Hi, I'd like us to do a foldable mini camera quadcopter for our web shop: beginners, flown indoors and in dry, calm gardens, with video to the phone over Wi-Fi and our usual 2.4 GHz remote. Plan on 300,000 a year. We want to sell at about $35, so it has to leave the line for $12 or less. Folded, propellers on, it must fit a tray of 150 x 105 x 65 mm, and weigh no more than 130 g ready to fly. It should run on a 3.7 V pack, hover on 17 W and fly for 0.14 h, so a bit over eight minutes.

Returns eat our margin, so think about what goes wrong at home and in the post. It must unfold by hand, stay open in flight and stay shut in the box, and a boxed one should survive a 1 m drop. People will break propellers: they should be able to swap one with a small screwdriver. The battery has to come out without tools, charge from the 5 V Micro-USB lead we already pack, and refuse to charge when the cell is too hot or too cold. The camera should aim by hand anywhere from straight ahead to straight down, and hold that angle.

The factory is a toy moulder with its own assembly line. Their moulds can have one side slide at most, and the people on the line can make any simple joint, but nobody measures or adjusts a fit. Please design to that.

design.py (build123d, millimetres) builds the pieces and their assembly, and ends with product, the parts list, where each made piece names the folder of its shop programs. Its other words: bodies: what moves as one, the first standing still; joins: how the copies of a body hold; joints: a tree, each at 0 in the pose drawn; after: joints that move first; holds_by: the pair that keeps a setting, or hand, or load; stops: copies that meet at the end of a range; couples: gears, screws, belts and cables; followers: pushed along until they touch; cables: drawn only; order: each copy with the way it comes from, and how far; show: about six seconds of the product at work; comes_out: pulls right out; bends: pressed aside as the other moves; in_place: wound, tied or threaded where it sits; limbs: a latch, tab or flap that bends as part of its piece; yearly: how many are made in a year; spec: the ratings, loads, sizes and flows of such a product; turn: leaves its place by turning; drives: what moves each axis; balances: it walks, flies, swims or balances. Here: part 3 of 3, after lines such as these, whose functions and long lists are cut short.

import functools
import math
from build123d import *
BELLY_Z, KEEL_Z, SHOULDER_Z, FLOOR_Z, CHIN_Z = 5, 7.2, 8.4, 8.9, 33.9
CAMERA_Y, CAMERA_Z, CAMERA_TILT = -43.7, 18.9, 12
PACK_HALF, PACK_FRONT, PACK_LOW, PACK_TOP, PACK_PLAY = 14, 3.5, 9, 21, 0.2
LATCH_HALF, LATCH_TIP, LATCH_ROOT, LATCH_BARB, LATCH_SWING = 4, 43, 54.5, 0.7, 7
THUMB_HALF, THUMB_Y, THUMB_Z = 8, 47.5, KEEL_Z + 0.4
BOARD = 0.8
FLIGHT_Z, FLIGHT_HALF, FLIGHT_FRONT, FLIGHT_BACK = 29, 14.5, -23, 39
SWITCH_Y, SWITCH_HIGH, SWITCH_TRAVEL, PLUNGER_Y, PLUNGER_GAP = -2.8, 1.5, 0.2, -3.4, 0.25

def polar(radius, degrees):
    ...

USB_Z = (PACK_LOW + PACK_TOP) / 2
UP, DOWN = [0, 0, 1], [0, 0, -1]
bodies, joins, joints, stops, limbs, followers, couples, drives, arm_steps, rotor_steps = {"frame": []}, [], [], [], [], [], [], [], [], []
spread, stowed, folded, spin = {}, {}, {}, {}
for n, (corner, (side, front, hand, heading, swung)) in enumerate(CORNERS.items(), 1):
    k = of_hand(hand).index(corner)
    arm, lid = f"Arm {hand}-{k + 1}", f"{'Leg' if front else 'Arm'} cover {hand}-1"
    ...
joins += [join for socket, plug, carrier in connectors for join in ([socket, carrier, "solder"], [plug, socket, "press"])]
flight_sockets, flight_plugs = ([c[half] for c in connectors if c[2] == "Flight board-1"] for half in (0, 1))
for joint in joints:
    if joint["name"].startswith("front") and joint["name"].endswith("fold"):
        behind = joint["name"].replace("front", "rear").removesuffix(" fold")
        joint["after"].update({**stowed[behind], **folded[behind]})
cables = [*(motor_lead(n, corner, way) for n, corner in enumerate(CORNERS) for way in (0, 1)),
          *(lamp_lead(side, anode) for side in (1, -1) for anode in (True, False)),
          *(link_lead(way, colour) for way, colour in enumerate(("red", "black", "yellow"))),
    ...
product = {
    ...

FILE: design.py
    "joins": [*joins, ["Light window-1", "Top shell-1", "glue"], ["Tail light-1", "Top shell-1", "glue"], ["Belly cover-1", "Bottom shell-1", "snap"],
              ["Nose lamp-1", "Bottom shell-1", "glue"], ["Nose lamp-2", "Bottom shell-1", "glue"], ["Camera front-1", "Camera back-1", "glue"],
              ["Battery lid-1", "Battery tray-1", "weld"], ["Cell-1", "Battery lid-1", "glue"], ["Power switch-1", "Flight board-1", "solder"],
              ["Foam spacer-1", "Flight board-1", "glue"], ["Foam pad-1", "Foam spacer-1", "glue"], ["Thermistor-1", "Cell-1", "glue"],
              ["Battery contact-1", "Flight board-1", "solder"], ["Battery contact-2", "Flight board-1", "solder"]],
    "joints": [*joints,
               {"name": "camera tilt", "type": "hinge", "on": "frame", "moves": "camera", "at": [0, CAMERA_Y, CAMERA_Z], "axis": [1, 0, 0],
                "range": [-CAMERA_TILT, 90 - CAMERA_TILT], "holds_by": ["Tilt ring-1", "Belly cover-1"]},
               {"name": "battery", "type": "slide", "on": "frame", "moves": "battery", "at": [0, 30, USB_Z], "axis": [0, 1, 0], "range": [0, 58],
                "comes_out": True, "after": {"latch": LATCH_SWING}, "holds_by": ["Battery tray-1", "Bottom shell-1"]},
               {"name": "switch", "type": "slide", "on": "frame", "moves": "switch button", "at": [0, SWITCH_Y, FLIGHT_Z + BOARD], "axis": DOWN, "range": [0, SWITCH_TRAVEL]}],

    "limbs": [*limbs,
              {"name": "latch", "of": "Battery tray-1", "box": [[-THUMB_HALF - 0.4, LATCH_TIP - 0.4, KEEL_Z - 1], [THUMB_HALF + 0.4, LATCH_ROOT - 0.1, PACK_LOW + 1.2]],
               "at": [0, LATCH_ROOT, KEEL_Z + 0.85], "axis": [-1, 0, 0], "range": [0, LATCH_SWING]}],
    "stops": [*stops, {"joint": "camera tilt", "at": -CAMERA_TILT, "between": ["Camera back-1", "Bottom shell-1"]},
              {"joint": "camera tilt", "at": 90 - CAMERA_TILT, "between": ["Camera back-1", "Belly cover-1"]},
              {"joint": "battery", "at": 0, "between": ["Battery lid-1", "Bottom shell-1"]},
              {"joint": "latch", "at": LATCH_SWING, "between": ["latch", "Battery lid-1"]}],
    "followers": followers,
    "couples": couples,
    "drives": drives,
    "bends": [["Battery contact-1", "Charge board-1"], ["Battery contact-2", "Charge board-1"]],
    "balances": True,
    "cables": cables,
    "order": [
        {"put": ["Bottom shell-1"]},
        {"put": ["Nose lamp-1", "Nose lamp-2"], "path": [[0, 4.6, 0], [0, 0, 12]]},
        {"group": "flight board", "steps": [{"put": ["Flight board-1"]}, {"put": ["Power switch-1", "Switch button-1"], "from": UP, "travel": 4},
                                            {"put": [*flight_sockets, "Foam spacer-1"], "from": UP, "travel": 4}, {"put": ["Foam pad-1"], "from": UP, "travel": 4},
                                            {"put": ["Battery contact-1", "Battery contact-2"], "from": DOWN, "travel": 4}]},
        {"put": ["@flight board"], "from": UP, "travel": 34},
        {"put": ["Board screw-1", "Board screw-2"], "from": UP, "travel": 8},
        *arm_steps,
        {"put": flight_plugs, "from": UP, "travel": 8},
        {"group": "top", "steps": [{"put": ["Top shell-1"]}, {"put": ["Light window-1"], "from": DOWN, "travel": 35}, {"put": ["Tail light-1"], "path": [[0, -4, 0], [0, 0, -25]]}]},
        {"put": ["@top"], "from": UP, "travel": 34},
        {"put": [f"Body screw-{i}" for i in range(1, 7)], "from": DOWN, "travel": 14},
        {"group": "camera", "steps": [{"put": ["Camera front-1"]}, {"put": ["Camera module-1"], "from": [0, *polar(1, CAMERA_TILT)], "travel": 12},
                                      {"put": ["Camera back-1"], "from": [0, *polar(1, CAMERA_TILT)], "travel": 8},
                                      {"put": ["Tilt ring-1", "Tilt ring-2"], "in_place": "opened"}]},  # stretched over the knobs
        {"group": "Wi-Fi board", "steps": [{"put": ["Wi-Fi board-1"]}, {"put": ["Link socket-2"], "from": UP, "travel": 4}]},
        {"group": "belly", "steps": [{"put": ["Belly cover-1"]}, {"put": ["@Wi-Fi board"], "from": UP, "travel": 14}, {"put": ["Board screw-3", "Board screw-4"], "from": UP, "travel": 8},
                                     {"put": ["Link plug-2"], "from": UP, "travel": 6}]},
        # The hull lies on its back. Link lead and ribbon are plugged into the open belly from above; then the camera is laid into its bearings
        {"put": ["@camera"], "turn": {"at": [0, CAMERA_Y, CAMERA_Z], "axis": [1, 0, 0], "angle": 90 - CAMERA_TILT}, "from": DOWN, "travel": 16},
        {"put": ["@belly"], "from": DOWN, "travel": 16},
        *rotor_steps,
        # Cell, thermistor and board are wired first, and go into the upturned lid together
        {"group": "battery", "steps": [{"put": ["Battery lid-1"]}, {"put": ["Cell-1", "Charge board-1"], "from": DOWN, "travel": 12},
                                       {"put": ["Thermistor-1"], "from": DOWN, "travel": 4}, {"put": ["Battery tray-1"], "from": DOWN, "travel": 12}]},
        {"put": ["@battery"], "from": [0, 1, 0], "travel": 60}],
    "show": [{"light": True, "seconds": 0.3}, {"move": spread, "seconds": 0.6},
             {"move": {**{j: 1440 * way for j, way in spin.items()}, "camera tilt": 60}, "seconds": 2.6, "steady": True},
             {"move": {"camera tilt": 0, **{j: v + 1440 * spin.get(j, 0) for stow in stowed.values() for j, v in stow.items()}}, "seconds": 1},
             {"move": {**folded["rear left"], **folded["rear right"]}, "seconds": 1},
             {"move": {**folded["front left"], **folded["front right"]}, "seconds": 1}],
    "spec": {"grams": 100, "volts": 3.7, "watts": 17, "run_hours": 0.14},
}
